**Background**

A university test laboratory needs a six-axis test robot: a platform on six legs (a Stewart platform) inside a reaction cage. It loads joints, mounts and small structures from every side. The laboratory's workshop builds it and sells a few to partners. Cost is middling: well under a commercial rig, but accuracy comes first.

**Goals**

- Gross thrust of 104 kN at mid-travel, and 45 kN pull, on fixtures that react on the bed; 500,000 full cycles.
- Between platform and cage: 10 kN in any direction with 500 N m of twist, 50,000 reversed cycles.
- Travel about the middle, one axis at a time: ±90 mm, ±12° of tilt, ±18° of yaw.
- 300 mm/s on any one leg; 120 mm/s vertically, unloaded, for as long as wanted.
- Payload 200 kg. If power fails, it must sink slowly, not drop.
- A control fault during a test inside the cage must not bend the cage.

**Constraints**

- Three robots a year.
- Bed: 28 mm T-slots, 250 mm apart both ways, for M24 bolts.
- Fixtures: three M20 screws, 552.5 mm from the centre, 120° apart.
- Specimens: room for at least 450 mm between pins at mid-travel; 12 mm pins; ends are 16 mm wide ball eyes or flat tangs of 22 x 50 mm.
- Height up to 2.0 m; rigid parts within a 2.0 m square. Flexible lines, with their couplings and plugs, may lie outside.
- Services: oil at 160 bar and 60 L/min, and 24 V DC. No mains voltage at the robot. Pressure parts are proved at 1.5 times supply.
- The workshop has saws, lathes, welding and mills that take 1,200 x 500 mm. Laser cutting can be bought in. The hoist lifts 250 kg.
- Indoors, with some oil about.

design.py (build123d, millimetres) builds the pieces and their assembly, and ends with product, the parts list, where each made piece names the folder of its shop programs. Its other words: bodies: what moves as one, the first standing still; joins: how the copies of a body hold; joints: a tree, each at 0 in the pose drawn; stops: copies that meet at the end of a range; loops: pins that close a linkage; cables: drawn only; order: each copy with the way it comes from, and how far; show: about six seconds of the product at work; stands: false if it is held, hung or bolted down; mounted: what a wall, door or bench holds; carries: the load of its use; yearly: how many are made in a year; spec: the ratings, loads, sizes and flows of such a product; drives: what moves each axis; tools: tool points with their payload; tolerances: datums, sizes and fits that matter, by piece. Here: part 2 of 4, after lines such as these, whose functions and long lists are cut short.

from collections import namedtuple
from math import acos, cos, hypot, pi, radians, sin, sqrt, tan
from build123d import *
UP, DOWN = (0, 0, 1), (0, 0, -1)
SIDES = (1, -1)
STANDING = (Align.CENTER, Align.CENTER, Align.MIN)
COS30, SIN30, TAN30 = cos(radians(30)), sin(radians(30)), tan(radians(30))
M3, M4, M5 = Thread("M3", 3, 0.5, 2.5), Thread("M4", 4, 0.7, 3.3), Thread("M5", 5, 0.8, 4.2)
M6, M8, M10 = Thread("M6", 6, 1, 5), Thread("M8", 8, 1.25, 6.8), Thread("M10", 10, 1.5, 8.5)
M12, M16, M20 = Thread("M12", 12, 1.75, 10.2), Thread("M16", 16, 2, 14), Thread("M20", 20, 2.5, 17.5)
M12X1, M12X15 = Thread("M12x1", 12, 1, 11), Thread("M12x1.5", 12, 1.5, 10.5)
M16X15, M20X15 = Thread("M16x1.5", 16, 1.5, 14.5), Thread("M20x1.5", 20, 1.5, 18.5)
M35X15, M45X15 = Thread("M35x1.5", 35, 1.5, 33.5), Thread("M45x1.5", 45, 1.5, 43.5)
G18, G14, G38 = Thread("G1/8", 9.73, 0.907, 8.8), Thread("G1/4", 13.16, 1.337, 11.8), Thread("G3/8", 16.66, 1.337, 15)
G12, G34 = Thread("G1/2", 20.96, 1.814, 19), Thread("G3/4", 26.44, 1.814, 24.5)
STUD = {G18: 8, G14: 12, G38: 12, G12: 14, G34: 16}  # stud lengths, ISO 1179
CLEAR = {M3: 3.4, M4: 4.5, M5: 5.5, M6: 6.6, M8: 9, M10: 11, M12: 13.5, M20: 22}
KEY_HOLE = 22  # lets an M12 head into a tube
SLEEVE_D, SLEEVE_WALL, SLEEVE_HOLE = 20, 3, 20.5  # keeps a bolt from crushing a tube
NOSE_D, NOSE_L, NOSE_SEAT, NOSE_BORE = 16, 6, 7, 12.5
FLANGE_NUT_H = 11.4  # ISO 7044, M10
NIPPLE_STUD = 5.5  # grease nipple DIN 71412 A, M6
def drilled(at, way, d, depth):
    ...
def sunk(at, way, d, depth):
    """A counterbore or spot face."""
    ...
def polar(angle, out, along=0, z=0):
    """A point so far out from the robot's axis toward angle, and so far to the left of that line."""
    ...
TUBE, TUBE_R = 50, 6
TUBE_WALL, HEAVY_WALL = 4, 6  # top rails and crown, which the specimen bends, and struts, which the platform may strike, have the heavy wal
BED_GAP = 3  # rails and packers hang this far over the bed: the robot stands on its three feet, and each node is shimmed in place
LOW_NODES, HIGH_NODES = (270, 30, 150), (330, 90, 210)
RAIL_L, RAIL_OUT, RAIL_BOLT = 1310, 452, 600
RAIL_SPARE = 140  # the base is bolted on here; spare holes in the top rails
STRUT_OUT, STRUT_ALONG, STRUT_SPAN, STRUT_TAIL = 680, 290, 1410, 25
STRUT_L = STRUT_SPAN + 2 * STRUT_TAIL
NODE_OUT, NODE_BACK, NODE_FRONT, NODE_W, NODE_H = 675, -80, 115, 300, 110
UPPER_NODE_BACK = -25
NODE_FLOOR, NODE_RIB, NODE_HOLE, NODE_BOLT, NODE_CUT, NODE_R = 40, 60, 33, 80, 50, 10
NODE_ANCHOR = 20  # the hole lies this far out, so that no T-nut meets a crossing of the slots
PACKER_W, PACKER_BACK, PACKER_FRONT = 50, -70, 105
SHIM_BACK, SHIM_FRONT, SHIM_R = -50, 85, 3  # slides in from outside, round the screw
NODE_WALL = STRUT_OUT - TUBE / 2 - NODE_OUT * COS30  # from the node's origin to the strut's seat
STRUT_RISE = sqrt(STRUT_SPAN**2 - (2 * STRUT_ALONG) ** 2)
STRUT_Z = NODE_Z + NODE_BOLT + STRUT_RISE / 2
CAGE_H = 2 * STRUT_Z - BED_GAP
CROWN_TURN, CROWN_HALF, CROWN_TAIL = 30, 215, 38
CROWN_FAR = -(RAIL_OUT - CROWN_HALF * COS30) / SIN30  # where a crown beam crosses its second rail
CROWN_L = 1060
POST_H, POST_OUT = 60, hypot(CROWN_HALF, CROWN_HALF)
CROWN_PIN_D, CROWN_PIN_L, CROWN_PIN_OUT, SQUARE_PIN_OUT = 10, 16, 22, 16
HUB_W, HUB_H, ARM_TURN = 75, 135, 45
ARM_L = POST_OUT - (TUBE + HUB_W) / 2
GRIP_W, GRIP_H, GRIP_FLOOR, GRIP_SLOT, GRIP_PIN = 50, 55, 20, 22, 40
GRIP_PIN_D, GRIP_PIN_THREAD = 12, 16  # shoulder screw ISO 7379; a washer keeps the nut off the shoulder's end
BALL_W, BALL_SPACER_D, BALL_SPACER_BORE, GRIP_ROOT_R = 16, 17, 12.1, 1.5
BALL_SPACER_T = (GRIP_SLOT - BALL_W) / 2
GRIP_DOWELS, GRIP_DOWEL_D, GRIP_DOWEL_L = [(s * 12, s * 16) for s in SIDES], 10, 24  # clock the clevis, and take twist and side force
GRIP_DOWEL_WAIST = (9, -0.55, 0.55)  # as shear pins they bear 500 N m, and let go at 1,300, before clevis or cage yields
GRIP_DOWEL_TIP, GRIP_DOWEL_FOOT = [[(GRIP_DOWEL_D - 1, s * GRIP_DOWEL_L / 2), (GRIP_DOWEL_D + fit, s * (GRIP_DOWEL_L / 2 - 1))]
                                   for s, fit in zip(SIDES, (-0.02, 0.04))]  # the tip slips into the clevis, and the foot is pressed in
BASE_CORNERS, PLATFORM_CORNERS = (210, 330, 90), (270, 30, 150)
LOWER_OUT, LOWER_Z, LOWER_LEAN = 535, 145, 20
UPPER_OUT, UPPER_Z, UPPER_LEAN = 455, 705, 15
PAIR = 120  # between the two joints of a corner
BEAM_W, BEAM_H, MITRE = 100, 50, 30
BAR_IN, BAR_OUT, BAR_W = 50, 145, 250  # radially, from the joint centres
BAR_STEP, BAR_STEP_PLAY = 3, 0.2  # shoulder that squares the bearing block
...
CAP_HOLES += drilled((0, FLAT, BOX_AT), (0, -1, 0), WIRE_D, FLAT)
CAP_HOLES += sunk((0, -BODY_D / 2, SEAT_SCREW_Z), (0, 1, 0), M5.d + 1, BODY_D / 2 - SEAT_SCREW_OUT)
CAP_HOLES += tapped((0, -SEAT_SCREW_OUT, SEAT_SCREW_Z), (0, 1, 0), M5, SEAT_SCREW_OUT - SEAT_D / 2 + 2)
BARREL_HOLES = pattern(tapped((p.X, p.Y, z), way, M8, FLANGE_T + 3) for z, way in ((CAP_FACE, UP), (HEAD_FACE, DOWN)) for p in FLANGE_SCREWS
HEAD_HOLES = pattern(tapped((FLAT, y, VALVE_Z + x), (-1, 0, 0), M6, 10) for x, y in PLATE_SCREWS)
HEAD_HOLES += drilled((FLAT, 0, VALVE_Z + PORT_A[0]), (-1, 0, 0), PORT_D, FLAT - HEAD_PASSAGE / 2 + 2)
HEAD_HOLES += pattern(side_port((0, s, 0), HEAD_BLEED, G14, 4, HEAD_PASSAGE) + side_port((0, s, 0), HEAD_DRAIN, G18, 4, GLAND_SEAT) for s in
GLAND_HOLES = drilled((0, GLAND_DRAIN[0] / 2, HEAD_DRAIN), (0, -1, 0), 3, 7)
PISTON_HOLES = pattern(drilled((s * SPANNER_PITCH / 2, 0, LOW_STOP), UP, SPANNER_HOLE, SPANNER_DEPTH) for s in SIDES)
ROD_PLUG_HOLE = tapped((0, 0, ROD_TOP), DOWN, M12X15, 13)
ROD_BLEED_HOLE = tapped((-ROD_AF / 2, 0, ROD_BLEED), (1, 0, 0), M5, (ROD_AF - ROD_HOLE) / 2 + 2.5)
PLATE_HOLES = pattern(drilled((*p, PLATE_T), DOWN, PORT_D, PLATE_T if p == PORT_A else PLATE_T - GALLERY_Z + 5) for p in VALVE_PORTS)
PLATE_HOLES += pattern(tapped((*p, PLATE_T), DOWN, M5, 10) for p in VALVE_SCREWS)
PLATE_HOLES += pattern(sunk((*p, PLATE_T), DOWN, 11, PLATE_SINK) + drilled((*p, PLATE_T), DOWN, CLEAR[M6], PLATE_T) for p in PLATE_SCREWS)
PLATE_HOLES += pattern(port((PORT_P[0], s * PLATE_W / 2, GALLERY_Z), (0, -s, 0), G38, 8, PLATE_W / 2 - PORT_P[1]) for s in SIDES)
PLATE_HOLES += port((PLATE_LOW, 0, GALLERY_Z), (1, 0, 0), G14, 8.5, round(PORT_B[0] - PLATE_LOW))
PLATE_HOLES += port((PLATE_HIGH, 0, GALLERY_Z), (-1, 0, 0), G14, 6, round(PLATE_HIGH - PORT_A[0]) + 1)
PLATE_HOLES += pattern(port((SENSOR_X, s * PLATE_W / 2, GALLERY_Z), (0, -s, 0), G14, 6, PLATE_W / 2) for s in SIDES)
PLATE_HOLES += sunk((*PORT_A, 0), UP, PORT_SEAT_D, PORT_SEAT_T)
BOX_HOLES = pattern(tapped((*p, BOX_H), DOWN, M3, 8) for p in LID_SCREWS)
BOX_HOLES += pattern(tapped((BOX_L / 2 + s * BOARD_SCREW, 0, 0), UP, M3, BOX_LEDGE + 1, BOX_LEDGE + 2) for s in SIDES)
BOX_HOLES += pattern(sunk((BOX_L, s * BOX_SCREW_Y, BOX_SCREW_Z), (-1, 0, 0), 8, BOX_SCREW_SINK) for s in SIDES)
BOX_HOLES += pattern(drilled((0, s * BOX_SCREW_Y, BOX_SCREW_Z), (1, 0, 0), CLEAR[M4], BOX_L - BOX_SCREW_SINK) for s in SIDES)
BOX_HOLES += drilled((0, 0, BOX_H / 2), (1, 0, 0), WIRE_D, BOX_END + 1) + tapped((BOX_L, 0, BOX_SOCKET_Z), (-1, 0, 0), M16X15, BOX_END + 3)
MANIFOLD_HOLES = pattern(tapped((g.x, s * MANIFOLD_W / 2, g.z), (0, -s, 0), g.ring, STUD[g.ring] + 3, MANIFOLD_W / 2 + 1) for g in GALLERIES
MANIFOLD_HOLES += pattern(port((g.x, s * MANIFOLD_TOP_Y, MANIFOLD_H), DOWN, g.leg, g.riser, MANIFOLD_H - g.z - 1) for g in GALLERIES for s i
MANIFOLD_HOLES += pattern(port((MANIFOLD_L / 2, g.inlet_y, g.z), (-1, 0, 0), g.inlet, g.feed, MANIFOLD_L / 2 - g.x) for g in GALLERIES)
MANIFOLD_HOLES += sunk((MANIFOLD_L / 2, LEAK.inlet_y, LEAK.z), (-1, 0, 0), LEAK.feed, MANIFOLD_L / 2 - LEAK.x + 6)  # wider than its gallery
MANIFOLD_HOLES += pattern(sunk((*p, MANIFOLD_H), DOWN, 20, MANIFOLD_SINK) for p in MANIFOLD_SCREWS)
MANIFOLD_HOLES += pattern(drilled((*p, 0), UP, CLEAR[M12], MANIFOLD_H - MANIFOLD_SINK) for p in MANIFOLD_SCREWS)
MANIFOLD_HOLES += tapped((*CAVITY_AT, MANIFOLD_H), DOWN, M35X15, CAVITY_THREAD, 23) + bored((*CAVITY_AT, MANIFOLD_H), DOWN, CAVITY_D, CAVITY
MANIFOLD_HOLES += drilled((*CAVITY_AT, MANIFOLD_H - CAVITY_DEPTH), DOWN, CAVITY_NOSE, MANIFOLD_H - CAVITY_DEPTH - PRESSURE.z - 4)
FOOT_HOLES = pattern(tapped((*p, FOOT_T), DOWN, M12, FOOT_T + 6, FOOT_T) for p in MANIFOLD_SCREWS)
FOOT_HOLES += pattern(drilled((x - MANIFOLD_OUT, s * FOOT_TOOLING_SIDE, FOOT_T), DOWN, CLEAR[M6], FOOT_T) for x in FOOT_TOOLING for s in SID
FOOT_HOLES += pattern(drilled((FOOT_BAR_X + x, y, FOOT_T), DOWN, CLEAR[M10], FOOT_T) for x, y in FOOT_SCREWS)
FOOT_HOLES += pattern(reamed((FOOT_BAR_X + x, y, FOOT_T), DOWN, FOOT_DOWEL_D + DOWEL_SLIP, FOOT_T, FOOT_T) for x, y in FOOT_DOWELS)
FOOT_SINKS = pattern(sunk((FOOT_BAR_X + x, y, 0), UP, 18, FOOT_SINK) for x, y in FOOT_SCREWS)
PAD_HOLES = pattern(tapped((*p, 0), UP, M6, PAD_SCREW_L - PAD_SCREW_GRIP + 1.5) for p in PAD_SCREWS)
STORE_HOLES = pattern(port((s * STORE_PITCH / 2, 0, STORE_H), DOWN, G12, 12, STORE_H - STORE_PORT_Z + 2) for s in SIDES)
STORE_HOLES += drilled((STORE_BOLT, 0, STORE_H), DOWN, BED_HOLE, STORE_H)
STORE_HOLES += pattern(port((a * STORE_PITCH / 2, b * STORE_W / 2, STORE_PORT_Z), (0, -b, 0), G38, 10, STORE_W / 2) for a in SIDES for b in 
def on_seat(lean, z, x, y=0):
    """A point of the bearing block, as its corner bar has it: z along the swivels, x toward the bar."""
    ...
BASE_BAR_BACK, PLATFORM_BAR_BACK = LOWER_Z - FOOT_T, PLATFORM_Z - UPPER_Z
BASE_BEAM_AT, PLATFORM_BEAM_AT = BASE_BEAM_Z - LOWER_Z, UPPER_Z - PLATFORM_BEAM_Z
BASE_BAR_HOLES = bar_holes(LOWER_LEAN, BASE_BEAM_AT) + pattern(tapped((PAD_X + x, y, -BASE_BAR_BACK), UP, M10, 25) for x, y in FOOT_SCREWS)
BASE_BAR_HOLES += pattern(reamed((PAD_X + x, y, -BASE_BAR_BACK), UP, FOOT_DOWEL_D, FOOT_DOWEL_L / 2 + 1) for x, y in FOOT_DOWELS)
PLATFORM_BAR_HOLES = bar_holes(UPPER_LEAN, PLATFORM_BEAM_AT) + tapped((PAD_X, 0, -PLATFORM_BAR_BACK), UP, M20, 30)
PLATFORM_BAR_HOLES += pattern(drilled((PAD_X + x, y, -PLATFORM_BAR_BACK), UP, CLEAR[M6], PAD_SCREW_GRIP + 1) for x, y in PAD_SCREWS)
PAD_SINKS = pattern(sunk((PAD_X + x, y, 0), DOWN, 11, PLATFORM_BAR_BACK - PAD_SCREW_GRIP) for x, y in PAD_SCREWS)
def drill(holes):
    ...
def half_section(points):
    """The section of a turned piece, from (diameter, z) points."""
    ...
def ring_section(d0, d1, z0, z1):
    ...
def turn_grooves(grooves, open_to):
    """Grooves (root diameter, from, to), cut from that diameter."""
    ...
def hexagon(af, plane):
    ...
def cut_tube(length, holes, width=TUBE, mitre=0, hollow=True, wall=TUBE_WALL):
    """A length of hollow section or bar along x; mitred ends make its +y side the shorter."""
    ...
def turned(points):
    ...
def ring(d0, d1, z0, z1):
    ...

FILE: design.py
def mill_eye(flats_to, tip):
    """Two flats with their recesses and vents, and the needle bearings' bore, on a ball end at the origin."""
    with Locations(*[(0, s * (EYE_T + EYE_D) / 2, 0) for s in SIDES]):
        Box(2 * EYE_D, EYE_D, 2 * flats_to, mode=Mode.SUBTRACT)
    with Locations(Plane.XZ):
        Hole(EYE_BORE / 2)
    for s in SIDES:
        drill(sunk((0, s * EYE_T / 2, 0), (0, -s, 0), RECESS_D, RECESS_DEPTH))
        with Locations(Plane((0, s * RECESS_FLOOR, 0), z_dir=(0, -s, 0))):
            Cone(EYE_BORE / 2 + 0.5, EYE_BORE / 2, 0.5, align=STANDING, mode=Mode.SUBTRACT)
        with Locations((0, s * EYE_T / 2, tip * EYE_D / 2)):
            Box(VENT_W, 2 * (RECESS_DEPTH + VENT_DEPTH), EYE_D, mode=Mode.SUBTRACT)


def eye_section(points, tip):
    """The section of a turned piece that ends in a ball round the origin."""
    with BuildSketch(Plane.XZ) as section:
        with BuildLine():
            Polyline([(d / 2, z) for d, z in points] + [(0, tip * EYE_TIP), (EYE_TIP_D / 2, tip * EYE_TIP)])
            RadiusArc((EYE_TIP_D / 2, tip * EYE_TIP), (EYE_D / 2, 0), tip * EYE_D / 2)
        make_face()
    return section.sketch


# ---------------------------------------------------------------- cage


def make_top_rail():
    return cut_tube(RAIL_L, TOP_RAIL_HOLES + TOP_RAIL_PINS, wall=HEAVY_WALL)


def make_right_top_rail():
    return cut_tube(RAIL_L, TOP_RAIL_HOLES + RIGHT_RAIL_PINS, wall=HEAVY_WALL)


def make_bottom_rail():
    return cut_tube(RAIL_L, BOTTOM_RAIL_HOLES)


def make_strut():
    return cut_tube(STRUT_L, STRUT_HOLES, wall=HEAVY_WALL)  # all six legs may push its middle with 11 kN; it yields at 12.6


def make_crown_beam():
    return cut_tube(CROWN_L, CROWN_BEAM_HOLES + CROWN_BEAM_PINS, wall=HEAVY_WALL)


def make_crown_arm():
    # Solid, and welded through to the hub (class 71): 10 kN reversed swings its root by 104 MPa, which it bears 600,000 times
    return cut_tube(ARM_L, [], hollow=False)


def both_sides(half):
    return half + [(x, -y) for x, y in reversed(half)]


LOWER_NODE_OUTLINE = both_sides([(NODE_FRONT, NODE_W / 2), (NODE_BACK + NODE_CUT, NODE_W / 2), (NODE_BACK, NODE_W / 2 - NODE_CUT / TAN30)])
UPPER_NODE_OUTLINE = both_sides([(NODE_FRONT, NODE_W / 2), (UPPER_NODE_BACK, NODE_W / 2)])


def node_seat(y):
    """The point at y on the wall that a strut is bolted to."""
    return (NODE_WALL - abs(y) * SIN30) / COS30, y


def cage_node(outline, holes):
    with BuildPart() as node:
        with BuildSketch():
            Polygon(*outline, align=None)
        extrude(amount=NODE_H)
        with BuildSketch(Plane.XY.offset(NODE_FLOOR)) as pockets:
            Polygon(node_seat(NODE_RIB / 2), (2 * NODE_FRONT, NODE_RIB / 2), (2 * NODE_FRONT, NODE_W), node_seat(NODE_W), align=None)
            fillet(pockets.vertices().group_by(Axis.Y)[0].sort_by(Axis.X)[0], NODE_R)
            mirror(about=Plane.XZ)
        extrude(amount=NODE_H, mode=Mode.SUBTRACT)
        drill(holes + NODE_SEAT_HOLES)
    return node.part


def make_lower_node():
    return cage_node(LOWER_NODE_OUTLINE, LOWER_NODE_HOLES)


def make_upper_node():
    return cage_node(UPPER_NODE_OUTLINE, UPPER_NODE_HOLES)


def make_packer():
    with BuildPart() as packer:
        with BuildSketch():
            with Locations(((PACKER_BACK + PACKER_FRONT) / 2, 0)):
                SlotOverall(PACKER_FRONT - PACKER_BACK, PACKER_W)
        extrude(amount=TUBE)
        drill(PACKER_HOLES)
    return packer.part


SHIM_OUTLINE = both_sides([(SHIM_FRONT, PACKER_W / 2), (SHIM_BACK, PACKER_W / 2), (SHIM_BACK, CLEAR[M20] / 2), (NODE_ANCHOR + CLEAR[M20] / 2, CLEAR[M20] / 2)])


def make_node_shim():
    # Leaves of 0.3 to 3 mm, stacked to the gap that is measured once the feet are bolted down; drawn as one
    with BuildPart() as shim:
        with BuildSketch() as outline:
            Polygon(*SHIM_OUTLINE, align=None)
            fillet(outline.vertices(), SHIM_R)
        extrude(amount=BED_GAP)
    return shim.part


def make_crush_sleeve():
    return ring(SLEEVE_D - 2 * SLEEVE_WALL, SLEEVE_D, TUBE_WALL - BEAM_H, 0)


def make_platform_sleeve():
    return ring(SLEEVE_D - 2 * SLEEVE_WALL, SLEEVE_D, PLATFORM_WALL - BEAM_H, 0)


def nosed_outside(wall):
    """From the nose's tip to the face under the washer."""
    nose, tip = NOSE_D - 0.03, -TUBE - NOSE_L
    return [(nose - 1, tip), (nose, tip + 0.5), (nose, wall - TUBE), (SLEEVE_D, wall - TUBE), (SLEEVE_D, 0)]


def nosed_sleeve(wall):
    return turned(nosed_outside(wall) + [(NOSE_BORE, 0), (NOSE_BORE, -TUBE - NOSE_L)])


def make_strut_sleeve():
    return nosed_sleeve(HEAVY_WALL)


def make_rail_sleeve():
    return nosed_sleeve(HEAVY_WALL)


def make_crown_post():
    with BuildPart() as post:
        Box(TUBE, TUBE, POST_H, align=STANDING)
        drill(POST_HOLES + POST_PINS)
    return post.part


def make_crown_hub():
    with BuildPart() as hub:
        with BuildSketch():
            RectangleRounded(HUB_W, HUB_W, TUBE_R)
        extrude(amount=HUB_H)
        drill(HUB_THREAD + HUB_HOLES)
    return hub.part


def make_specimen_clevis():
    with BuildPart() as clevis:
        Box(GRIP_W, GRIP_W, GRIP_H, align=STANDING)
        with Locations((0, 0, GRIP_FLOOR)):
            Box(GRIP_W, GRIP_SLOT, GRIP_H, align=STANDING, mode=Mode.SUBTRACT)
        fillet(clevis.edges().filter_by(Axis.X).filter_by_position(Axis.Z, GRIP_FLOOR, GRIP_FLOOR), GRIP_ROOT_R)
        drill(GRIP_HOLES)
    return clevis.part


def make_ball_spacer():
    return ring(BALL_SPACER_BORE, BALL_SPACER_D, 0, BALL_SPACER_T)


def make_clevis_dowel():
    with BuildPart() as dowel:
        revolve(half_section([(0, GRIP_DOWEL_L / 2), *GRIP_DOWEL_TIP, (GRIP_DOWEL_TIP[1][0], 0),
                              (GRIP_DOWEL_FOOT[1][0], 0), *GRIP_DOWEL_FOOT[::-1], (0, -GRIP_DOWEL_L / 2)]), Axis.Z)
        turn_grooves([GRIP_DOWEL_WAIST], GRIP_DOWEL_D + 1)
    return dowel.part


# ---------------------------------------------------------------- base and platform


def make_base_beam():
    return cut_tube(BASE_BEAM_L, BASE_BEAM_HOLES, BEAM_W, MITRE)


def make_platform_beam():
    return cut_tube(PLATFORM_BEAM_L, PLATFORM_BEAM_HOLES, BEAM_W, MITRE, wall=PLATFORM_WALL)


def plug_outline(wall):
    """About the middle of the beam's mitred end, with x toward the corner bar."""
    half = (BEAM_W / 2 - wall - BEAM_PLUG_PLAY) / COS30
    return [(-x, x * TAN30 + s * half) for s in SIDES for x in (BEAM_PLUG_BACK, BEAM_PLUG_BACK + BEAM_PLUG_T)[::s]]


def beam_plug(wall):
    with BuildPart() as plug:
        with BuildSketch():
            Polygon(*plug_outline(wall), align=None)
        extrude(amount=BEAM_H / 2 - wall - BEAM_PLUG_PLAY, both=True)
        chamfer(plug.edges().filter_by(Plane.XY), BEAM_PLUG_BEVEL)  # takes the weld, and clears the tube's corners
        drill(BEAM_PLUG_HOLES)
    return plug.part


def make_base_beam_plug():
    return beam_plug(TUBE_WALL)


def make_platform_beam_plug():
    return beam_plug(PLATFORM_WALL)


def make_specimen_tube():
    return cut_tube(TRIANGLE_L, TRIANGLE_HOLES)


def make_cross_bar():
    return cut_tube(CROSS_BAR_L, CROSS_BAR_HOLES, TUBE, MITRE, hollow=False)  # solid, since the specimen pulls at its middle


SPACER_OUTSIDE = [(SPACER_D - 1, 0), (SPACER_D, 0.5), (SPACER_D, SPACER_H - 0.5), (SPACER_D - 1, SPACER_H)]


def make_tube_spacer():
    return turned(SPACER_OUTSIDE + [(CLEAR[M12], SPACER_H), (CLEAR[M12], 0)])


def bar_section(lean, back):
    """(x, z) about the joint centres: a slanted seat for the bearing block, with a shoulder at its inner edge."""
    slope, step = radians(lean), BLOCK_H / 2 - BAR_STEP
    root, lip = (on_seat(lean, BLOCK_IN - BAR_STEP_PLAY, x) for x in (BLOCK_H / 2, step))
    return [(BAR_IN, -back), (BAR_OUT, -back), (BAR_OUT, BAR_OUT * tan(slope) - BLOCK_H / 2 / cos(slope)),
            (root.X, root.Z), (lip.X, lip.Z), (BAR_IN, BAR_IN * tan(slope) - step / cos(slope))]


def corner_bar(lean, back, holes):
    with BuildPart() as bar:
        with BuildSketch(Plane.XZ):
            Polygon(*bar_section(lean, back), align=None)
        extrude(amount=BAR_W / 2, both=True)
        drill(holes)
    return bar.part


def make_base_bar():
    return corner_bar(LOWER_LEAN, BASE_BAR_BACK, BASE_BAR_HOLES)


def make_platform_bar():
    return corner_bar(UPPER_LEAN, PLATFORM_BAR_BACK, PLATFORM_BAR_HOLES + PAD_SINKS)


def make_platform_pad():
    with BuildPart() as pad:
        Box(BAR_OUT - BAR_IN, BAR_W, PAD_T, align=STANDING)
        Hole(KEY_HOLE / 2)
        drill(PAD_HOLES)
    return pad.part


def make_bar_cover():
    with BuildPart() as cover:
        with BuildSketch():
            RectangleRounded(BAR_COVER_H, BAR_W, BAR_COVER_R)
        extrude(amount=BAR_COVER_T)
    return cover.part


def foot_outline():
    half = [(FOOT_OUT, FOOT_NECK_W / 2), (FOOT_NECK, FOOT_NECK_W / 2), (FOOT_KNEE, FOOT_W / 2), (FOOT_IN, FOOT_W / 2)]
    return [(x - MANIFOLD_OUT, y) for x, y in both_sides(half)]


FOOT_SLOTS = [((FOOT_SLOT_IN + FOOT_SLOT_OUT) / 2 - MANIFOLD_OUT, s * FOOT_BOLT_SIDE) for s in SIDES]


def make_foot():
    with BuildPart() as foot:
        with BuildSketch():
            Polygon(*foot_outline(), align=None)
            with Locations(*FOOT_SLOTS):
                SlotOverall(FOOT_SLOT_L, BED_HOLE, mode=Mode.SUBTRACT)
        extrude(amount=FOOT_T)
        drill(FOOT_HOLES + FOOT_SINKS)
    return foot.part


def make_manifold():
    with BuildPart() as manifold:
        Box(MANIFOLD_L, MANIFOLD_W, MANIFOLD_H, align=STANDING)
        drill(MANIFOLD_HOLES)
    return manifold.part


def make_accumulator_block():
    with BuildPart() as block:
        with Locations((-STORE_EAR / 2, 0, 0)):
            Box(STORE_L + STORE_EAR, STORE_W, STORE_H, align=STANDING)
        drill(STORE_HOLES)
    return block.part


# ---------------------------------------------------------------- Hooke joint


def make_bearing_block():
    with BuildPart() as block:
        with Locations((0, 0, BLOCK_IN)):
            Box(BLOCK_H, BAR_W, BLOCK_OUT - BLOCK_IN, align=STANDING)
        chamfer(block.edges().filter_by(Axis.Y).group_by(Axis.Z)[0].sort_by(Axis.X)[0], BLOCK_BEVEL)  # room for the leg's swing
        for face, out, depth in ((BLOCK_OUT, UP, BLOCK_OUT - SHOULDER_HIGH), (BLOCK_IN, DOWN, SHOULDER_LOW - BLOCK_IN)):
            with Locations(*[Plane((0, s * PAIR / 2, face), z_dir=out) for s in SIDES]):
                CounterBoreHole(SHOULDER_D / 2, CUP_SEAT / 2, depth)
                CounterSinkHole(SHOULDER_D / 2, CUP_SEAT / 2 + 0.5, counter_sink_angle=90)
        drill(BLOCK_HOLES)
    return block.part


def make_swivel_clevis():
    with BuildPart() as fork:
        with BuildSketch(Plane.XZ):
            Circle(FORK_W / 2)
            Rectangle(FORK_W, FORK_BACK, align=(Align.CENTER, Align.MIN))
        extrude(amount=FORK_T / 2, both=True)
        revolve(half_section(FORK_SHANK + [(0, FORK_BACK)]), Axis.Z)
        fillet(fork.edges().filter_by(GeomType.CIRCLE).filter_by_position(Axis.Z, INNER_CONE, INNER_CONE).sort_by(SortBy.RADIUS)[0], FORK_FILLET)
        turn_grooves([FORK_RELIEF], FORK_SHOULDER)
        Box(FORK_W, FORK_SLOT, 2 * FORK_FLOOR, mode=Mode.SUBTRACT)
        fillet(fork.edges().filter_by(Axis.X).filter_by_position(Axis.Z, FORK_FLOOR, FORK_FLOOR), FORK_ROOT_R)
        for s in SIDES:
            with BuildSketch(Plane((FORK_W / 2, s * FORK_SLOT / 2, 0))):
                Polygon((-FORK_LEAD, 0), (0, -FORK_LEAD), (FORK_LEAD, 0), (0, FORK_LEAD), align=None)
            revolve(axis=Axis.Y, revolution_arc=180, mode=Mode.SUBTRACT)
            with Locations(*[Plane((x, s * FORK_SLOT / 2, 0), z_dir=(0, s, 0)) for x in either_way(FORK_LEAD_OUT)]):
                Cone(FORK_LEAD_R, FORK_LEAD_R / 2, FORK_LEAD_R / 2, align=STANDING, mode=Mode.SUBTRACT)
        with GridLocations(2 * FORK_W, 0, 2, 1):
            Box(FORK_W, FORK_T, 2 * FORK_SIDES, mode=Mode.SUBTRACT)
        with Locations(*[Plane((0, s * FORK_T / 2, 0), z_dir=(0, s, 0)) for s in SIDES]):
            CounterSinkHole(PIN_HOLE / 2, PIN_HOLE / 2 + 0.5, FORK_T / 2, 90)
        drill(FORK_HOLES)
    return fork.part


def make_bearing_cover():
    with BuildPart() as cover:
        with BuildSketch(Plane.XY.offset(BLOCK_OUT)):
            RectangleRounded(COVER_W, COVER_W, COVER_R)
        extrude(amount=COVER_OUT - BLOCK_OUT)
        chamfer(cover.faces().sort_by(Axis.Z)[-1].edges(), 1)
        with Locations((0, 0, COVER_OUT)):
            Cylinder(COVER_BOSS_D / 2, COVER_BOSS - COVER_OUT, align=STANDING)
        chamfer(cover.faces().sort_by(Axis.Z)[-1].edges(), 1)
        with Locations(Plane((0, 0, BLOCK_OUT), z_dir=DOWN)):
            Hole(COVER_ROOM_D / 2, COVER_ROOM - BLOCK_OUT)
        drill(COVER_HOLES)
    return cover.part


def make_joint_pin():
    with BuildPart() as pin:
        revolve(half_section(PIN_OUTSIDE), Axis.Z)
        with Locations((PIN_FLAT + PIN_D / 2, 0, PIN_FLAT_Z)):
            Box(PIN_D, PIN_D, PIN_FLAT_W, mode=Mode.SUBTRACT)
        drill(PIN_BORE + PIN_GREASE_HOLE)
    return pin.part


def make_thrust_washer():
    with BuildPart() as washer:
        with BuildSketch():
            Circle(THRUST_D / 2)
            Circle(THRUST_BORE / 2, mode=Mode.SUBTRACT)
        extrude(amount=THRUST_T)
    return washer.part


# ---------------------------------------------------------------- cylinder


def make_cylinder_cap():
    with BuildPart() as cap:
        revolve(eye_section(CAP_OUTSIDE + CAP_INSIDE, -1), Axis.Z)
        turn_grooves([CAP_GROOVE], BORE)
        mill_eye(CAP_LOW, -1)
        with Locations((0, FLAT, 0)):
            Box(BODY_D, BODY_D, BOX_FLAT_END, align=(Align.CENTER, Align.MIN, Align.MIN), mode=Mode.SUBTRACT)
        drill(CAP_FLANGE_HOLES + CAP_HOLES)
    return cap.part


def make_barrel():
    with BuildPart() as barrel:
        revolve(half_section(BARREL_OUTSIDE + BARREL_INSIDE), Axis.Z)
        drill(BARREL_HOLES)
    return barrel.part

def make_cylinder_head():
    with BuildPart() as head:
        revolve(half_section(HEAD_OUTSIDE + HEAD_INSIDE), Axis.Z)
        turn_grooves([HEAD_GROOVE], BORE)
        turn_grooves([HEAD_RELIEF], GLAND_SEAT)
        split(bisect_by=Plane.YZ.offset(FLAT), keep=Keep.BOTTOM)  # seat of the subplate
        drill(HEAD_FLANGE_HOLES + HEAD_HOLES)
    return head.part


def make_gland():
    with BuildPart() as gland:
        revolve(half_section(GLAND_OUTSIDE + GLAND_INSIDE), Axis.Z)
        turn_grooves([NOSE_RING, GLAND_RING, GLAND_DRAIN, GLAND_RELIEF], GLAND_FLANGE_D)
        turn_grooves([*ROD_SEALS, WIPER, LEAK_GROOVE], ROD_BORE - 1)
        for s in SIDES:
            split(bisect_by=Plane((s * GLAND_AF / 2, 0, 0), z_dir=(s, 0, 0)), keep=Keep.BOTTOM)  # spanner flats
        drill(GLAND_HOLES)
    return gland.part


def make_piston():
    with BuildPart() as piston:
        revolve(half_section(PISTON_OUTSIDE + PISTON_INSIDE), Axis.Z)
        turn_grooves([*PISTON_BANDS, PISTON_SEAL], BORE)
        turn_grooves([PISTON_RELIEF], MAGNET_D + 1)
        drill(PISTON_HOLES)
    return piston.part


def make_magnet_spacer():
    return ring(MAGNET_ID, MAGNET_D, 0, MAGNET_SPACER_T)


def make_piston_rod():
    with BuildPart() as rod:
        revolve(half_section(ROD_FOOT + ROD_END + ROD_INSIDE), Axis.Z)
        turn_grooves(ROD_RELIEFS, ROD_BORE)
        with Locations(*[(s * (ROD_AF + ROD_BORE) / 2, 0, ROD_FLATS[0]) for s in SIDES]):
            Box(ROD_BORE, ROD_BORE, ROD_FLATS[1] - ROD_FLATS[0], align=STANDING, mode=Mode.SUBTRACT)
        drill(ROD_PLUG_HOLE + ROD_BLEED_HOLE)
    return rod.part


def make_rod_eye():
    with BuildPart() as eye:
        revolve(eye_section(ROD_EYE_OUTSIDE, 1), Axis.Z)
        turn_grooves([ROD_EYE_RELIEF], ROD_BORE)
        mill_eye(ROD_EYE_FLATS, 1)
    return eye.part


def make_subplate():
    with BuildPart() as plate:
        with Locations(((PLATE_LOW + PLATE_HIGH) / 2, 0, 0)):
            Box(PLATE_HIGH - PLATE_LOW, PLATE_W, PLATE_T, align=STANDING)
        with Locations((PLATE_STEP, 0, 0)):
            Box(PLATE_STEP - PLATE_LOW, PLATE_W, PLATE_STEP_T, align=(Align.MAX, Align.CENTER, Align.MIN), mode=Mode.SUBTRACT)
        drill(PLATE_HOLES)
    return plate.part


def make_transfer_pipe():
    return ring(PIPE_D - 2 * PIPE_WALL, PIPE_D, 0, PIPE_L)


def make_amplifier_box():
    with BuildPart() as box:
        with Locations((BOX_L / 2, 0, 0)):
            Box(BOX_L, BOX_W, BOX_H, align=STANDING)
        for floor, end in ((BOX_LEDGE, BOX_END), (BOX_FLOOR, BOX_END + BOX_LEDGE_L)):
            with BuildSketch(Plane((BOX_L / 2, 0, floor))):
                RectangleRounded(BOX_L - 2 * end, BOX_W - 2 * BOX_SIDE, BOX_R)
            extrude(amount=BOX_H, mode=Mode.SUBTRACT)
        drill(BOX_HOLES)
    return box.part


def make_amplifier_lid():
    with BuildPart() as lid:
        with BuildSketch():
            with Locations((BOX_L / 2, 0)):
                RectangleRounded(BOX_L, BOX_W, 1)
            with Locations(*LID_SCREWS):
                Circle(CLEAR[M3] / 2, mode=Mode.SUBTRACT)
        extrude(amount=LID_T)
    return lid.part


def make_amplifier_board():
    with BuildPart() as board:
        with BuildSketch():
            RectangleRounded(BOARD_L, BOARD_W, BOARD_R)
            with GridLocations(2 * BOARD_SCREW, 0, 2, 1):
                Circle(BOARD_HOLE / 2, mode=Mode.SUBTRACT)
        extrude(amount=BOARD_T)
    return board.part


# ---------------------------------------------------------------- bought parts

HEADS = {3: (5.5, 2.5), 4: (7, 3), 5: (8.5, 4), 6: (10, 5), 8: (13, 6), 10: (16, 8), 12: (18, 10)}  # ISO 4762: head, key


def make_cap_screw(d, length):
    head, key = HEADS[d]
    tip = min(0.6, 0.12 * d)
    with BuildPart() as screw:
        revolve(half_section([(0, -length), (d - 2 * tip, -length), (d, tip - length), (d, 0), (head, 0), (head, 0.9 * d), (head - 0.18 * d, d),
                              (0, d)]), Axis.Z)
        extrude(hexagon(key, Plane.XY.offset(d)), -0.55 * d, mode=Mode.SUBTRACT)
    return screw.part


def make_shoulder_screw():
    shoulder, tip = GRIP_PIN_D - 0.03, -GRIP_W - GRIP_PIN_THREAD
    with BuildPart() as screw:
        revolve(half_section([(0, tip), (M10.d - 1.2, tip), (M10.d, tip + 0.6), (M10.d, -GRIP_W), (shoulder, -GRIP_W), (shoulder, 0),
                              (18, 0), (18, 8), (16, 9), (0, 9)]), Axis.Z)
        extrude(hexagon(6, Plane.XY.offset(9)), -5, mode=Mode.SUBTRACT)
    return screw.part


def make_dowel(d, length):
    return turned([(0, 0), (0.8 * d, 0), (d, 0.1 * d), (d, length - 0.1 * d), (0.8 * d, length), (0, length)])


def make_pull_dowel():
    with BuildPart() as dowel:
        add(make_dowel(DOWEL_D + 0.01, DOWEL_L))
        split(bisect_by=Plane.YZ.offset(DOWEL_D / 2 - 0.2), keep=Keep.BOTTOM)  # lets the air out of the blind hole
        drill(drilled((0, 0, 0), UP, M6.d, 12))
    return dowel.part


def hollow_pin(d, bore, length, lead):
    return turned(both_sides([(bore, length / 2), (d - lead, length / 2), (d, length / 2 - lead)]))


def make_spring_pin():
    with BuildPart() as pin:
        add(hollow_pin(CROWN_PIN_D, CROWN_PIN_D - 4, CROWN_PIN_L, 1.5))
        Box(0.6, CROWN_PIN_D, CROWN_PIN_L, align=(Align.CENTER, Align.MIN, Align.CENTER), mode=Mode.SUBTRACT)
    return pin.part


def make_grease_nipple():
    with BuildPart() as nipple:
        revolve(half_section([(0, -NIPPLE_STUD), (M6.d, -NIPPLE_STUD), (M6.d, 3), (4.8, 4.5), (4.8, 6), (6.5, 7.5), (6.5, 8.5), (4, 10.5), (0, 10.5)]), Axis.Z)
        extrude(hexagon(7, Plane.XY), 3)
    return nipple.part


def make_bleed_screw():
    with BuildPart() as screw:
        add(make_cap_screw(5, BLEED_SCREW_L))
        Cylinder(5, 1, align=STANDING)  # bonded seal
    return screw.part


def make_hexagon_screw(length):
    with BuildPart() as screw:
        add(make_nut(0, 18, 7.5))
        revolve(half_section([(0, -length), (10.8, -length), (12, 0.6 - length), (12, 0), (0, 0)]), Axis.Z)
    return screw.part


def make_nut(d, af, height):
    with BuildPart() as nut:
        extrude(hexagon(af, Plane.XY), height)
        revolve(half_section([(d, 0), (af, 0), (1.2 * af, 0.08 * af), (1.2 * af, height - 0.08 * af), (af, height), (d, height)]), Axis.Z, mode=Mode.INTERSECT)
    return nut.part


def make_insert_nut(d, af, height):
    with BuildPart() as nut:
        add(make_nut(d, af, height))
        revolve(half_section([(d, height), (0.94 * af, height), (0.94 * af, height + 0.2 * d), (0.8 * af, height + 0.3 * d), (d, height + 0.3 * d)]), Axis.Z)
    return nut.part


def make_flange_nut():
    with BuildPart() as nut:
        add(make_nut(M10.d, 15, FLANGE_NUT_H))
        revolve(half_section([(M10.d, 0), (21.8, 0), (21.8, 1.5), (15, 3), (M10.d, 3)]), Axis.Z)
    return nut.part


def make_trunk_tie():
    """Round the cables of all legs, which run along x."""
    with BuildPart() as tie:
        with BuildSketch(Plane.YZ):
            with Locations((0, TRUNK_H / 2 + TIE_T)):
                RectangleRounded(TRUNK_W + 2 * TIE_T, TRUNK_H + 2 * TIE_T, 2 + TIE_T)
                RectangleRounded(TRUNK_W, TRUNK_H, 2, mode=Mode.SUBTRACT)
        extrude(amount=TIE_W / 2, both=True)
        with Locations((0, 0, TRUNK_H + TIE_T)):
            Box(8, 8, 6, align=STANDING)  # head
    return tie.part


def make_cable_tie():
    """Drawn tight round the barrel and a bundle that lies toward +x."""
    slant = acos((BARREL_D - BUNDLE_D) / 2 / BUNDLE_OUT)
    with BuildPart() as tie:
        with BuildSketch():
            for more, mode in ((TIE_T, Mode.ADD), (0, Mode.SUBTRACT)):
                rounds = ((0, BARREL_D / 2 + more), (BUNDLE_OUT, BUNDLE_D / 2 + more))
                with BuildLine():
                    (a, b), (c, d) = [[(x + r * cos(slant), s * r * sin(slant)) for s in SIDES] for x, r in rounds]
                    ThreePointArc(a, (-rounds[0][1], 0), b)
                    ThreePointArc(c, (sum(rounds[1]), 0), d)
                    Line(a, c)
                    Line(b, d)
                make_face(mode=mode)
        extrude(amount=TIE_W / 2, both=True)
        with Locations((-BARREL_D / 2 - 3.5, 0, 0)):
            Box(6, 8, 8)  # head
    return tie.part


def make_o_ring(bore):
    with BuildPart() as o_ring:
        Torus(bore / 2 + 1, 1)
    return o_ring.part


RACE_SMALL = 59.5


def make_bearing_cone():
    """Inner ring with its rollers; z = 0 is its back face."""
    return turned([(BEARING_D, FORK_FILLET + 0.1), (BEARING_D + 2 * FORK_FILLET + 0.2, 0), (CONE_OD, 0), (CONE_OD, BEARING_T - CUP_T), (RACE_SMALL, BEARING_T),
                   (BEARING_D, BEARING_T)])


def make_bearing_cup():
    return turned([(CONE_OD + 0.06, BEARING_T - CUP_T), (BEARING_OD, BEARING_T - CUP_T), (BEARING_OD, BEARING_T), (RACE_SMALL + 0.06, BEARING_T)])


def make_dust_wiper():
    lip = BLOCK_IN + DUST_WIPER_T / 3
    return turned([(FORK_SHOULDER, BLOCK_IN), (BEARING_OD + 0.2, BLOCK_IN), (BEARING_OD + 0.2, BLOCK_IN + DUST_WIPER_T),
                   (BEARING_OD - 6, BLOCK_IN + DUST_WIPER_T), (BEARING_OD - 6, lip), (FORK_SHOULDER, lip)])


def make_lock_nut():
    with BuildPart() as nut:
        revolve(half_section([(M45X15.d, 0), (56, 0), (LOCK_NUT_D, 2), (LOCK_NUT_D, LOCK_NUT_T), (M45X15.d, LOCK_NUT_T)]), Axis.Z)
        with PolarLocations(LOCK_NUT_D / 2, 4):
            Box(5, 6, LOCK_NUT_T, align=STANDING, mode=Mode.SUBTRACT)
    return nut.part


def make_set_screw():
    with BuildPart() as screw:
        revolve(half_section([(0, -SET_SCREW_L), (M5.d - 1.2, -SET_SCREW_L), (M5.d, 0.6 - SET_SCREW_L), (M5.d, 0), (0, 0)]), Axis.Z)
        extrude(hexagon(2.5, Plane.XY), -3, mode=Mode.SUBTRACT)
    return screw.part


def make_seal(groove, face):
    """At its free size: that face squeezes it by an eighth."""
    root, low, high = groove
    lip, half = face + (face - root) / 7, 0.36 * (high - low)
    return turned([(root, -half), (face, -half), (lip, -half / 2), (lip, half / 2), (face, half), (root, half)])


def make_wiper():
    """A sealing lip in the groove, and a scraping lip that stands out of the gland; both at their free size."""
    root, low, high = WIPER
    lip, half, out = ROD_D - 0.6, (high - low) / 2 - 0.2, GLAND_TOP + 1 - (low + high) / 2
    return turned([(root, -half), (lip, -half), (lip, 0), (ROD_D + 0.6, half), (lip, out), (WIPER_MOUTH - 1.5, out), (WIPER_MOUTH - 0.2, half), (root, half)])


def make_guide_band():
    root, low, high = PISTON_BANDS[0]
    with BuildPart() as band:
        revolve(ring_section(root, BORE - 0.04, (low - high) / 2 + 0.05, (high - low) / 2 - 0.05), Axis.Z, 354)
    return band.part


def make_load_cell():
    with BuildPart() as cell:
        revolve(half_section([(0, 0), (CELL_D - 14, 0), (CELL_D, 7), (CELL_D, CELL_H - 1), (CELL_D - 2, CELL_H), (0, CELL_H)]), Axis.Z)
        with Locations(Plane((0, 0, CELL_H / 2), z_dir=(-1, 0, 0))):
            Cylinder(M12X1.d / 2, CELL_D / 2 + 2 + SOCKET_L, align=STANDING)
        with Locations(Plane((0, 0, 0), z_dir=DOWN), Plane.XY.offset(CELL_H)):
            Hole(M20X15.d / 2, CELL_THREAD)
    return cell.part


def make_transducer():
    head, case, case_top = SEAT_D - 0.03, 22, 106
    with BuildPart() as transducer:
        revolve(half_section([(0, SEAT_FLOOR), (head - 1, SEAT_FLOOR), (head, SEAT_FLOOR + 0.5), (head, SEAT_MOUTH + 1), (case, SEAT_MOUTH + 1),
                              (case, case_top), (PROBE_D, case_top), (PROBE_D, PROBE_TOP), (0, PROBE_TOP)]), Axis.Z)
        turn_grooves([SEAT_RING, SEAT_LOCK], SEAT_D)
    return transducer.part


def make_force_limiter():
    with BuildPart() as limiter:
        Box(LIMITER_L, VALVE_W, LIMITER_H, align=STANDING)
        for s in SIDES:
            end = Plane((s * LIMITER_L / 2, 0, LIMITER_H / 2), x_dir=(0, 1, 0), z_dir=(s, 0, 0))
            extrude(hexagon(24, end), 22)  # cartridge
            extrude(hexagon(17, end.offset(22)), 6)  # lock nut
            with Locations(end):
                Cylinder(5, LIMITER_END - LIMITER_L / 2, align=STANDING)  # setting screw
            extrude(hexagon(5, end.offset(LIMITER_END - LIMITER_L / 2)), -5, mode=Mode.SUBTRACT)
        with Locations(*VALVE_SCREWS):
            Hole(CLEAR[M5] / 2)
        with Locations(*VALVE_PORTS):
            Hole(PORT_D / 2)
            Hole(PORT_SEAT_D / 2, PORT_SEAT_T)
    return limiter.part


def make_valve():
    with BuildPart() as valve:
        Box(VALVE_L, VALVE_W, VALVE_H, align=STANDING)
        with BuildSketch(Plane((-VALVE_L / 2, 0, VALVE_H / 2 + 2), x_dir=(0, 1, 0), z_dir=(-1, 0, 0))):
            RectangleRounded(VALVE_W - 2, VALVE_H - 4, 6)  # solenoid and spool transducer
        extrude(amount=-SOLENOID_END - VALVE_L / 2)
        with Locations(Plane((VALVE_L / 2, 0, VALVE_H / 2), z_dir=(1, 0, 0))):
            Cylinder(16, 10, align=STANDING)  # spring cap
        with Locations(*[(*p, VALVE_H) for p in VALVE_SCREWS]):
            CounterBoreHole(CLEAR[M5] / 2, 5, VALVE_SINK)
        with Locations(*[(*p, 0) for p in VALVE_PORTS]):
            Hole(PORT_D / 2, 12)
            Hole(PORT_SEAT_D / 2, PORT_SEAT_T)
        with Locations(*[(x, 0, VALVE_H) for x in DRIVER_SCREWS]):
            Hole(M4.d / 2, 10)
    return valve.part


def make_valve_electronics():
    with BuildPart() as driver:
        with Locations(((DRIVER_LOW + DRIVER_HIGH) / 2, 0, VALVE_H)):
            Box(DRIVER_HIGH - DRIVER_LOW, DRIVER_W, DRIVER_H, align=STANDING)
        chamfer(driver.edges().filter_by(Axis.X).group_by(Axis.Z)[-1], 6)
        for x in (DRIVER_LOW, DRIVER_HIGH - 6):  # end plates
            with BuildSketch(Plane.YZ.offset(x)):
                with Locations((0, VALVE_H + DRIVER_H / 2 + 0.5)):
                    RectangleRounded(DRIVER_W + 2, DRIVER_H + 1, 6)
            extrude(amount=6)
        with Locations(Plane((DRIVER_LOW, 0, VALVE_SOCKET_Z), z_dir=(-1, 0, 0))):
            Cylinder(VALVE_SOCKET.d / 2, SOCKET_L + 2, align=STANDING)
        with Locations(*[(x, 0, VALVE_H + DRIVER_H) for x in DRIVER_SCREWS]):
            CounterBoreHole(CLEAR[M4] / 2, 4, DRIVER_SINK)
    return driver.part


def make_plug(thread, d, length):
    """A keyed circular plug; its coupling nut is at z = 0."""
    return turned([(thread.d, 0), (d, 0), (d, 0.3 * length), (0.85 * d, 0.3 * length), (0.85 * d, 0.7 * length), (0.55 * d, length), (0, length),
                   (0, SOCKET_L), (thread.d, SOCKET_L)])


def make_cable_coupler():
    """Plug and socket, screwed together; the cables end at z = 0 and at its length."""
    half = [(0, 0), (8, 0), (COUPLER_D - 2, 12), (COUPLER_D - 2, 32), (COUPLER_D, 32), (COUPLER_D, COUPLER_L / 2 - 1), (M12X1.d, COUPLER_L / 2 - 1)]
    return turned(half + [(d, COUPLER_L - z) for d, z in reversed(half)])


def studded(thread, af, points, bore=0, stud=None):
    """A part that screws into a port: stud below z = 0, hexagon, and a round body above it."""
    length = stud or STUD[thread]
    with BuildPart() as part:
        revolve(half_section([(bore, -length), (thread.d, -length), (thread.d, 0), (af - 1, 0), (af - 1, HEX_T), *points, (bore, points[-1][1])]), Axis.Z)
        extrude(hexagon(af, Plane.XY.offset(1.5)), HEX_T - 1.5)
    return part.part


def make_pressure_sensor():
    return studded(G14, 19, [(18, SENSOR_L - 2), (M12X1.d, SENSOR_L - 2), (M12X1.d, SENSOR_L + SOCKET_L)])


def make_bleed_coupling():
    return studded(G14, 19, [(12, HEX_T), (12, 16), (19, 16), (19, 34), (16, 37)])


def make_box_socket():
    return studded(M16X15, 19, [(M12X1.d, HEX_T), (M12X1.d, HEX_T + 1 + SOCKET_L)], stud=BOX_END)


def make_port_plug(thread):
    with BuildPart() as plug:
        revolve(half_section([(0, -STUD[thread]), (thread.d, -STUD[thread]), (thread.d, 0), (thread.d + 5, 0), (thread.d + 5, 5), (0, 5)]), Axis.Z)
        extrude(hexagon(round(thread.d / 2), Plane.XY.offset(5)), -6, mode=Mode.SUBTRACT)
    return plug.part


def make_rod_plug():
    with BuildPart() as plug:
        Cylinder(M12X15.d / 2, ROD_PLUG_L, align=STANDING)
        extrude(hexagon(6, Plane.XY.offset(ROD_PLUG_L)), -5, mode=Mode.SUBTRACT)
    return plug.part


def make_pipe_stud():
    with BuildPart() as stud:
        add(studded(G14, 19, [(16, HEX_T), (16, PIPE_FITTING_L)], 7))
        extrude(hexagon(19, Plane.XY.offset(PIPE_FITTING_L)), -UNION_T)
        with Locations((0, 0, PIPE_FITTING_L)):
            CounterBoreHole(PIPE_D / 2 - PIPE_WALL, PIPE_D / 2, PIPE_GRIP)
    return stud.part


def make_pipe_banjo():
    with BuildPart() as banjo:
        revolve(half_section([(0, -STUD[G14]), (G14.d, -STUD[G14]), (G14.d, 0), (20, 0), (20, BANJO_H + 10), (0, BANJO_H + 10)]), Axis.Z)
        extrude(hexagon(19, Plane.XY.offset(BANJO_H + 10)), 6)
        branch = Plane((0, 0, BANJO_H), x_dir=(0, 1, 0), z_dir=(1, 0, 0))
        with Locations(branch):
            Cylinder(8, PIPE_FITTING_L, align=STANDING)
        extrude(hexagon(19, branch.offset(PIPE_FITTING_L)), -UNION_T)
        with Locations(branch.offset(PIPE_FITTING_L)):
            CounterBoreHole(3.5, PIPE_D / 2, PIPE_GRIP, PIPE_FITTING_L)
        with Locations((0, 0, -STUD[G14])):
            Hole(4, STUD[G14] + BANJO_H + 4)
    return banjo.part


def ferrule_at(fitting):
    """Where a hose fitting's ferrule begins, after its union nut and its bend toward +x."""
    radius = 2 * fitting.bore + 6
    return Pos(radius, 0, HEX_T + 2 + UNION_T) * Rot(0, fitting.bend, 0) * Pos(-radius, 0, 0)


def hose_at(fitting):
    return ferrule_at(fitting) * Pos(0, 0, 2 * fitting.hose + 4)


def make_hose_fitting(fitting):
    thread, af, bore, hose, bend = fitting
    stem, top = bore + 5, HEX_T + 2 + UNION_T
    with BuildPart() as part:
        add(studded(thread, af, [(stem, HEX_T), (stem, top)], bore))
        extrude(hexagon(af, Plane.XY.offset(top)), -UNION_T)
        with Locations((0, 0, top)):
            Hole(bore / 2, top)
        if bend:
            with BuildSketch(Plane.XY.offset(top)):
                Circle(stem / 2)
                Circle(bore / 2, mode=Mode.SUBTRACT)
            revolve(axis=Axis((2 * bore + 6, 0, top), (0, 1, 0)), revolution_arc=bend)
        with Locations(ferrule_at(fitting)):
            add(turned([(bore, 0), (stem, 0), (stem, 4), (hose + 2, 4), (hose + 4, 6), (hose + 4, 2 * hose + 4), (bore, 2 * hose + 4)]))
    return part.part


def make_leak_check_valve():
    """With a hose tail."""
    bore = 8
    with BuildPart() as valve:
        add(studded(G38, 22, [(18, HEX_T), (18, 20), (24, 20), (24, 64), (17, 64), (17, CHECK_L)], bore))
        extrude(hexagon(27, Plane.XY.offset(22)), 40)
        Hole(bore / 2)
    return valve.part


def make_leak_tee():
    """Between two hose ends, with a capped coupling for oil samples toward -x."""
    ferrule, middle = LEAK_STUD.hose + 4, LEAK_TEE_L / 2
    half = [(0, 0), (ferrule, 0), (ferrule, 30), (12, 30)]
    branch = Plane((0, 0, middle), x_dir=(0, 0, 1), z_dir=(-1, 0, 0))
    with BuildPart() as tee:
        revolve(half_section(half + [(d, LEAK_TEE_L - z) for d, z in reversed(half)]), Axis.Z)
        for z, length in ((middle - 32, UNION_T), (middle, 40), (middle + 32, UNION_T)):
            extrude(hexagon(LEAK_TEE_AF, Plane.XY.offset(z)), length / 2, both=True)
        with Locations(branch):
            Cylinder(8, 60, align=STANDING)
        extrude(hexagon(19, branch.offset(22)), HEX_T)
        Hole(LEAK_STUD.bore / 2)
    return tee.part


def make_cartridge(d=0, height=0):
    """A valve for the manifolds' cavity, with a knob or cap of that size on its spindle; without one, the plug that shuts the cavity."""
    fit = CAVITY_D - 0.05
    top = [(20, 14), (20, 24), (d, 24), (d, height - 2), (d - 4, height), (0, height)] if d else [(0, 14)]
    with BuildPart() as valve:
        revolve(half_section([(0, -CAVITY_DEPTH), (24, -CAVITY_DEPTH), (24, -46), (fit, -44), (fit, 3 - CAVITY_THREAD), (M35X15.d, 3 - CAVITY_THREAD),
                              (M35X15.d, 14), *top]), Axis.Z)
        extrude(hexagon(36, Plane.XY.offset(2)), 12)
    return valve.part


def make_accumulator():
    with BuildPart() as accumulator:
        with Locations((0, 0, 20)):
            Cylinder(ACCUMULATOR_D / 2, ACCUMULATOR_H - 35, align=STANDING)
        fillet(accumulator.edges().filter_by(GeomType.CIRCLE), 36)
        add(studded(G12, 32, [(30, HEX_T), (30, ACCUMULATOR_H - 12), (22, ACCUMULATOR_H - 12), (22, ACCUMULATOR_H)]))
        with Locations((0, 0, -STUD[G12])):
            Hole(6, 30)
    return accumulator.part


def make_test_tee():
    """Tee with two capped gauge couplings, on the pressure accumulator."""
    with BuildPart() as tee:
        add(studded(G38, 22, [(18, HEX_T), (18, 30), (24, 30), (24, 56), (18, 56), (18, 70), (24, 70), (24, 90)]))
        with Locations(Plane((0, 0, 43), z_dir=(1, 0, 0))):
            Cylinder(9, 60, align=STANDING)
        extrude(hexagon(22, Plane((0, 0, 43), z_dir=(1, 0, 0)).offset(40)), 24)
    return tee.part


def make_union(union):
    """Ferrule, stem and swivel nut; the hose ends at z = 0."""
    bore, hose = union.fitting.bore, union.fitting.hose
    ferrule, nut = 2 * hose + 4, union.af / 2 + 6
    with BuildPart() as end:
        revolve(ring_section(bore, hose + 4, 0, ferrule), Axis.Z)
        revolve(ring_section(bore, bore + 5, ferrule, ferrule + 10), Axis.Z)
        extrude(hexagon(union.af, Plane.XY.offset(ferrule + 10)), nut)
        with Locations((0, 0, ferrule + 10 + nut)):
            CounterBoreHole(bore / 2, union.thread_d / 2, nut - 6)
    return end.part


def make_cabinet_connector():
    with BuildPart() as hood:
        with Locations((CONNECTOR_L / 2, 0, 0)):
            Box(CONNECTOR_L, CONNECTOR_W, CONNECTOR_H, align=STANDING)
        fillet(hood.edges().filter_by(Axis.X), 6)
        with Locations(*[(CONNECTOR_L - 15, s * CONNECTOR_W / 2, CONNECTOR_H / 2) for s in SIDES]):
            Box(10, 10, 30)  # locking pegs
    return hood.part

# ---------------------------------------------------------------- places


def frame(origin, z, x=None):
    return Plane(origin=origin, x_dir=x, z_dir=z).location


def toward(place, x=0, y=0, z=0):
    """A direction of that place, in the product's frame."""
    return (place * Pos(x, y, z)).position - place.position


def turn(angle, out=0, along=0, z=0):
    return Rot(0, 0, angle) * Pos(out, along, z)


FLIP, CROSSWISE = Rot(180, 0, 0), Rot(0, 0, -90)
BASE_SEATS = [turn(a, LOWER_OUT, 0, LOWER_Z) for a in BASE_CORNERS]
PLATFORM_SEATS = [turn(a, UPPER_OUT, 0, UPPER_Z) * FLIP for a in PLATFORM_CORNERS]
BLOCKS = [p * Rot(0, 90 - LOWER_LEAN, 0) for p in BASE_SEATS] + [p * Rot(0, 90 - UPPER_LEAN, 0) for p in PLATFORM_SEATS]
# Both ends of each base beam, then of each platform beam; x points into the corner bar.
BEAM_ENDS = [seats[(k + j * way) % 3] * Pos(BAR_IN, s * BAR_W / 4, z) * Rot(180 * j, 0, 0)
             for seats, way, z in ((BASE_SEATS, 1, BASE_BEAM_AT), (PLATFORM_SEATS, -1, PLATFORM_BEAM_AT)) for k in range(3) for j, s in enumerate(SIDES)]
BEAM_BOLTS = [p * frame((BAR_OUT - BAR_IN - BEAM_SCREW_SINK, y, 0), (1, 0, 0)) for p in BEAM_ENDS for y in BEAM_SCREWS]
BEAM_SLEEVES = [p * frame((BEAM_DOWEL_L / 2 - NOSE_SEAT - BEAM_PLUG_BACK, y, 0), (1, 0, 0)) for p in BEAM_ENDS for y in BEAM_DOWELS]
FEET, PADS = [turn(a, MANIFOLD_OUT) for a in BASE_CORNERS], [turn(a, UPPER_OUT + PAD_X, 0, PLATFORM_Z) for a in PLATFORM_CORNERS]
BAR_COVERS = [p * frame((BAR_OUT, 0, BAR_COVER_H / 2 - PLATFORM_BAR_BACK), (1, 0, 0), UP) for p in PLATFORM_SEATS]
MANIFOLDS = [turn(a, MANIFOLD_OUT, 0, FOOT_T) for a in BASE_CORNERS]
LEFT, RIGHT, REAR = MANIFOLDS
STORE = Pos(polar(BED_TURN, STORE_ON_SLOT)) * turn(STORE_TURN, -STORE_BOLT)

Leg = namedtuple("Leg", "corner top hand length seats forks barrel rod plate box")


def leg_between(corner, hand):
    """The leg that rises from that base corner to the next platform corner, anticlockwise if hand is 1."""
    top = PLATFORM_CORNERS.index((BASE_CORNERS[corner] + 60 * hand) % 360)
    seats = [BLOCKS[k] * Pos(0, hand * PAIR / 2, 0) for k in (corner, 3 + top)]
    line = seats[1].position - seats[0].position
    up, swivels = line.normalized(), [toward(p, z=1) for p in seats]
    pins = [up.cross(a).normalized() for a in swivels]
    forks = [frame(p.position, a, pin.cross(a)) for p, a, pin in zip(seats, swivels, pins)]
    barrel = frame(seats[0].position, up, pins[0].cross(up))
    rod = frame(seats[1].position - up * SHORTEST, up, pins[1].cross(up))
    plate = barrel * frame((FLAT, 0, VALVE_Z), (1, 0, 0), UP)
    box = barrel * frame((-BOX_H / 2, hand * FLAT, BOX_AT), (1, 0, 0), (0, hand, 0))
    return Leg(corner, top, hand, line.length, seats, forks, barrel, rod, plate, box)


LEGS = [leg_between(corner, hand) for corner in range(3) for hand in SIDES]
PARKED = LEGS[0].length - SHORTEST  # the pistons stand this far off the caps

SEATS = [leg.seats[end] for end in (0, 1) for leg in LEGS]
# Each pin's head faces the neighbouring leg: that way it can be drawn, and a leg changed, with all else in place.
FORKS = [leg.forks[end] * Rot(0, 0, 180 * (leg.hand == SIDES[end])) for end in (0, 1) for leg in LEGS]
BARRELS, RODS = [leg.barrel for leg in LEGS], [leg.rod for leg in LEGS]
CAPS = [leg.barrel * Rot(0, 0, 90 - 90 * leg.hand) for leg in LEGS]
PLATES, BOXES = [leg.plate for leg in LEGS], [leg.box for leg in LEGS]
LIMITERS = [p * Pos(0, 0, PLATE_T) for p in PLATES]
VALVES = [p * Pos(0, 0, LIMITER_H) for p in LIMITERS]
PORT_SEATS = [(*PORT_A, 0), *[(*at, z) for z in (PLATE_T, PLATE_T + LIMITER_H) for at in VALVE_PORTS]]
BEARING_PLACES = [Pos(0, 0, INNER_CONE), Pos(0, 0, OUTER_CONE) * FLIP]
PINS = [p * frame((0, FORK_T / 2, 0), (0, 1, 0), DOWN) for p in FORKS]
EARS = [p * frame((0, s * FORK_SLOT / 2, 0), (0, -s, 0)) for p in FORKS for s in SIDES]  # z points from the ear to the eye
SET_SCREWS = [p * Pos(0, SET_SCREW_Y, -PIN_FLAT - SET_SCREW_L) * FLIP for p in FORKS]
SET_SCREWS += [p * frame((0, -SEAT_LOCK[0] / 2 - SET_SCREW_L, SEAT_SCREW_Z), (0, -1, 0)) for p in CAPS]
NIPPLES = [p * Pos(0, 0, PIN_HEAD_T) for p in PINS] + [p * Pos(0, 0, COVER_BOSS) for p in SEATS]
EYES = BARRELS + [p * Pos(0, 0, SHORTEST) for p in RODS]

BOTTOM_RAILS = [turn(a, RAIL_OUT, 0, BED_GAP + TUBE / 2) * CROSSWISE * FLIP for a in BASE_CORNERS]
PACKERS = [turn(a, NODE_OUT, 0, BED_GAP) for a in LOW_NODES]
TOP_RAILS = [turn(a, RAIL_OUT, 0, CAGE_H - TUBE / 2) * CROSSWISE for a in LOW_NODES]
STRUTS = [Rot(0, 0, a + s * 30) * frame((STRUT_OUT, 0, STRUT_Z), (1, 0, 0), (0, s * 2 * STRUT_ALONG, STRUT_RISE)) for a in LOW_NODES for s in SIDES]
CROWN = turn(CROWN_TURN, z=CAGE_H + TUBE)
ARMS = [CROWN * Rot(0, 0, a) for a in range(ARM_TURN, 360, 90)]
POSTS = [CROWN * Pos(polar(a, POST_OUT)) * Rot(0, 0, ARM_TURN) for a in range(ARM_TURN, 360, 90)]
FRONT_RAIL, RIGHT_RAIL, LEFT_RAIL = *TOP_RAILS[:2], TOP_RAILS[2] * Rot(0, 0, 180)
CROWN_PINS = [p * Pos(hole.at) for places, holes in (([FRONT_RAIL, LEFT_RAIL], TOP_RAIL_PINS), ([RIGHT_RAIL], RIGHT_RAIL_PINS), (POSTS, POST_PINS))
              for p in places for hole in holes if hole.kind == "drill"]
TRIANGLE = [turn(a, TRIANGLE_OUT, 0, TRIANGLE_Z) * CROSSWISE for a in PLATFORM_CORNERS]
SPACERS = [p * Pos(s * TRIANGLE_BOLT, 0, -TUBE / 2 - SPACER_H) for p in TRIANGLE for s in SIDES]
CROSS_BAR = turn(CROSS_BAR_TURN, z=TRIANGLE_Z)
GRIPS = [CROSS_BAR * LOWER_GRIP, ARMS[0] * UPPER_GRIP]

# Bolted joints: a place has its z along the bolt, on the face under the head, washer or nut.
RAIL_BOLTS = [p * Pos(s * RAIL_BOLT, 0, TUBE / 2) for p in TOP_RAILS for s in SIDES]
STRUT_BOLTS = [p * Pos(s * STRUT_SPAN / 2, 0, TUBE / 2) for s in (-1, 1) for p in STRUTS]
CROWN_BOLTS = [CROWN * Pos(u, s * CROWN_HALF, 0) for s in SIDES for u in (CROWN_FAR, RAIL_OUT)]
POST_BOLTS = [p * Pos(POST_OUT, 0, POST_H) for p in ARMS] + [RIGHT_RAIL * Pos(RAIL_SPARE, 0, TUBE / 2)]  # the fifth hangs from the right rail
RAIL_SCREWS = [p * Pos(s * RAIL_BOLT, 0, TUBE_WALL - TUBE / 2) for p in BOTTOM_RAILS for s in SIDES]
BASE_BOLTS = [p * Pos(s * RAIL_SPARE, 0, TUBE_WALL - TUBE / 2) for p in BOTTOM_RAILS for s in SIDES]
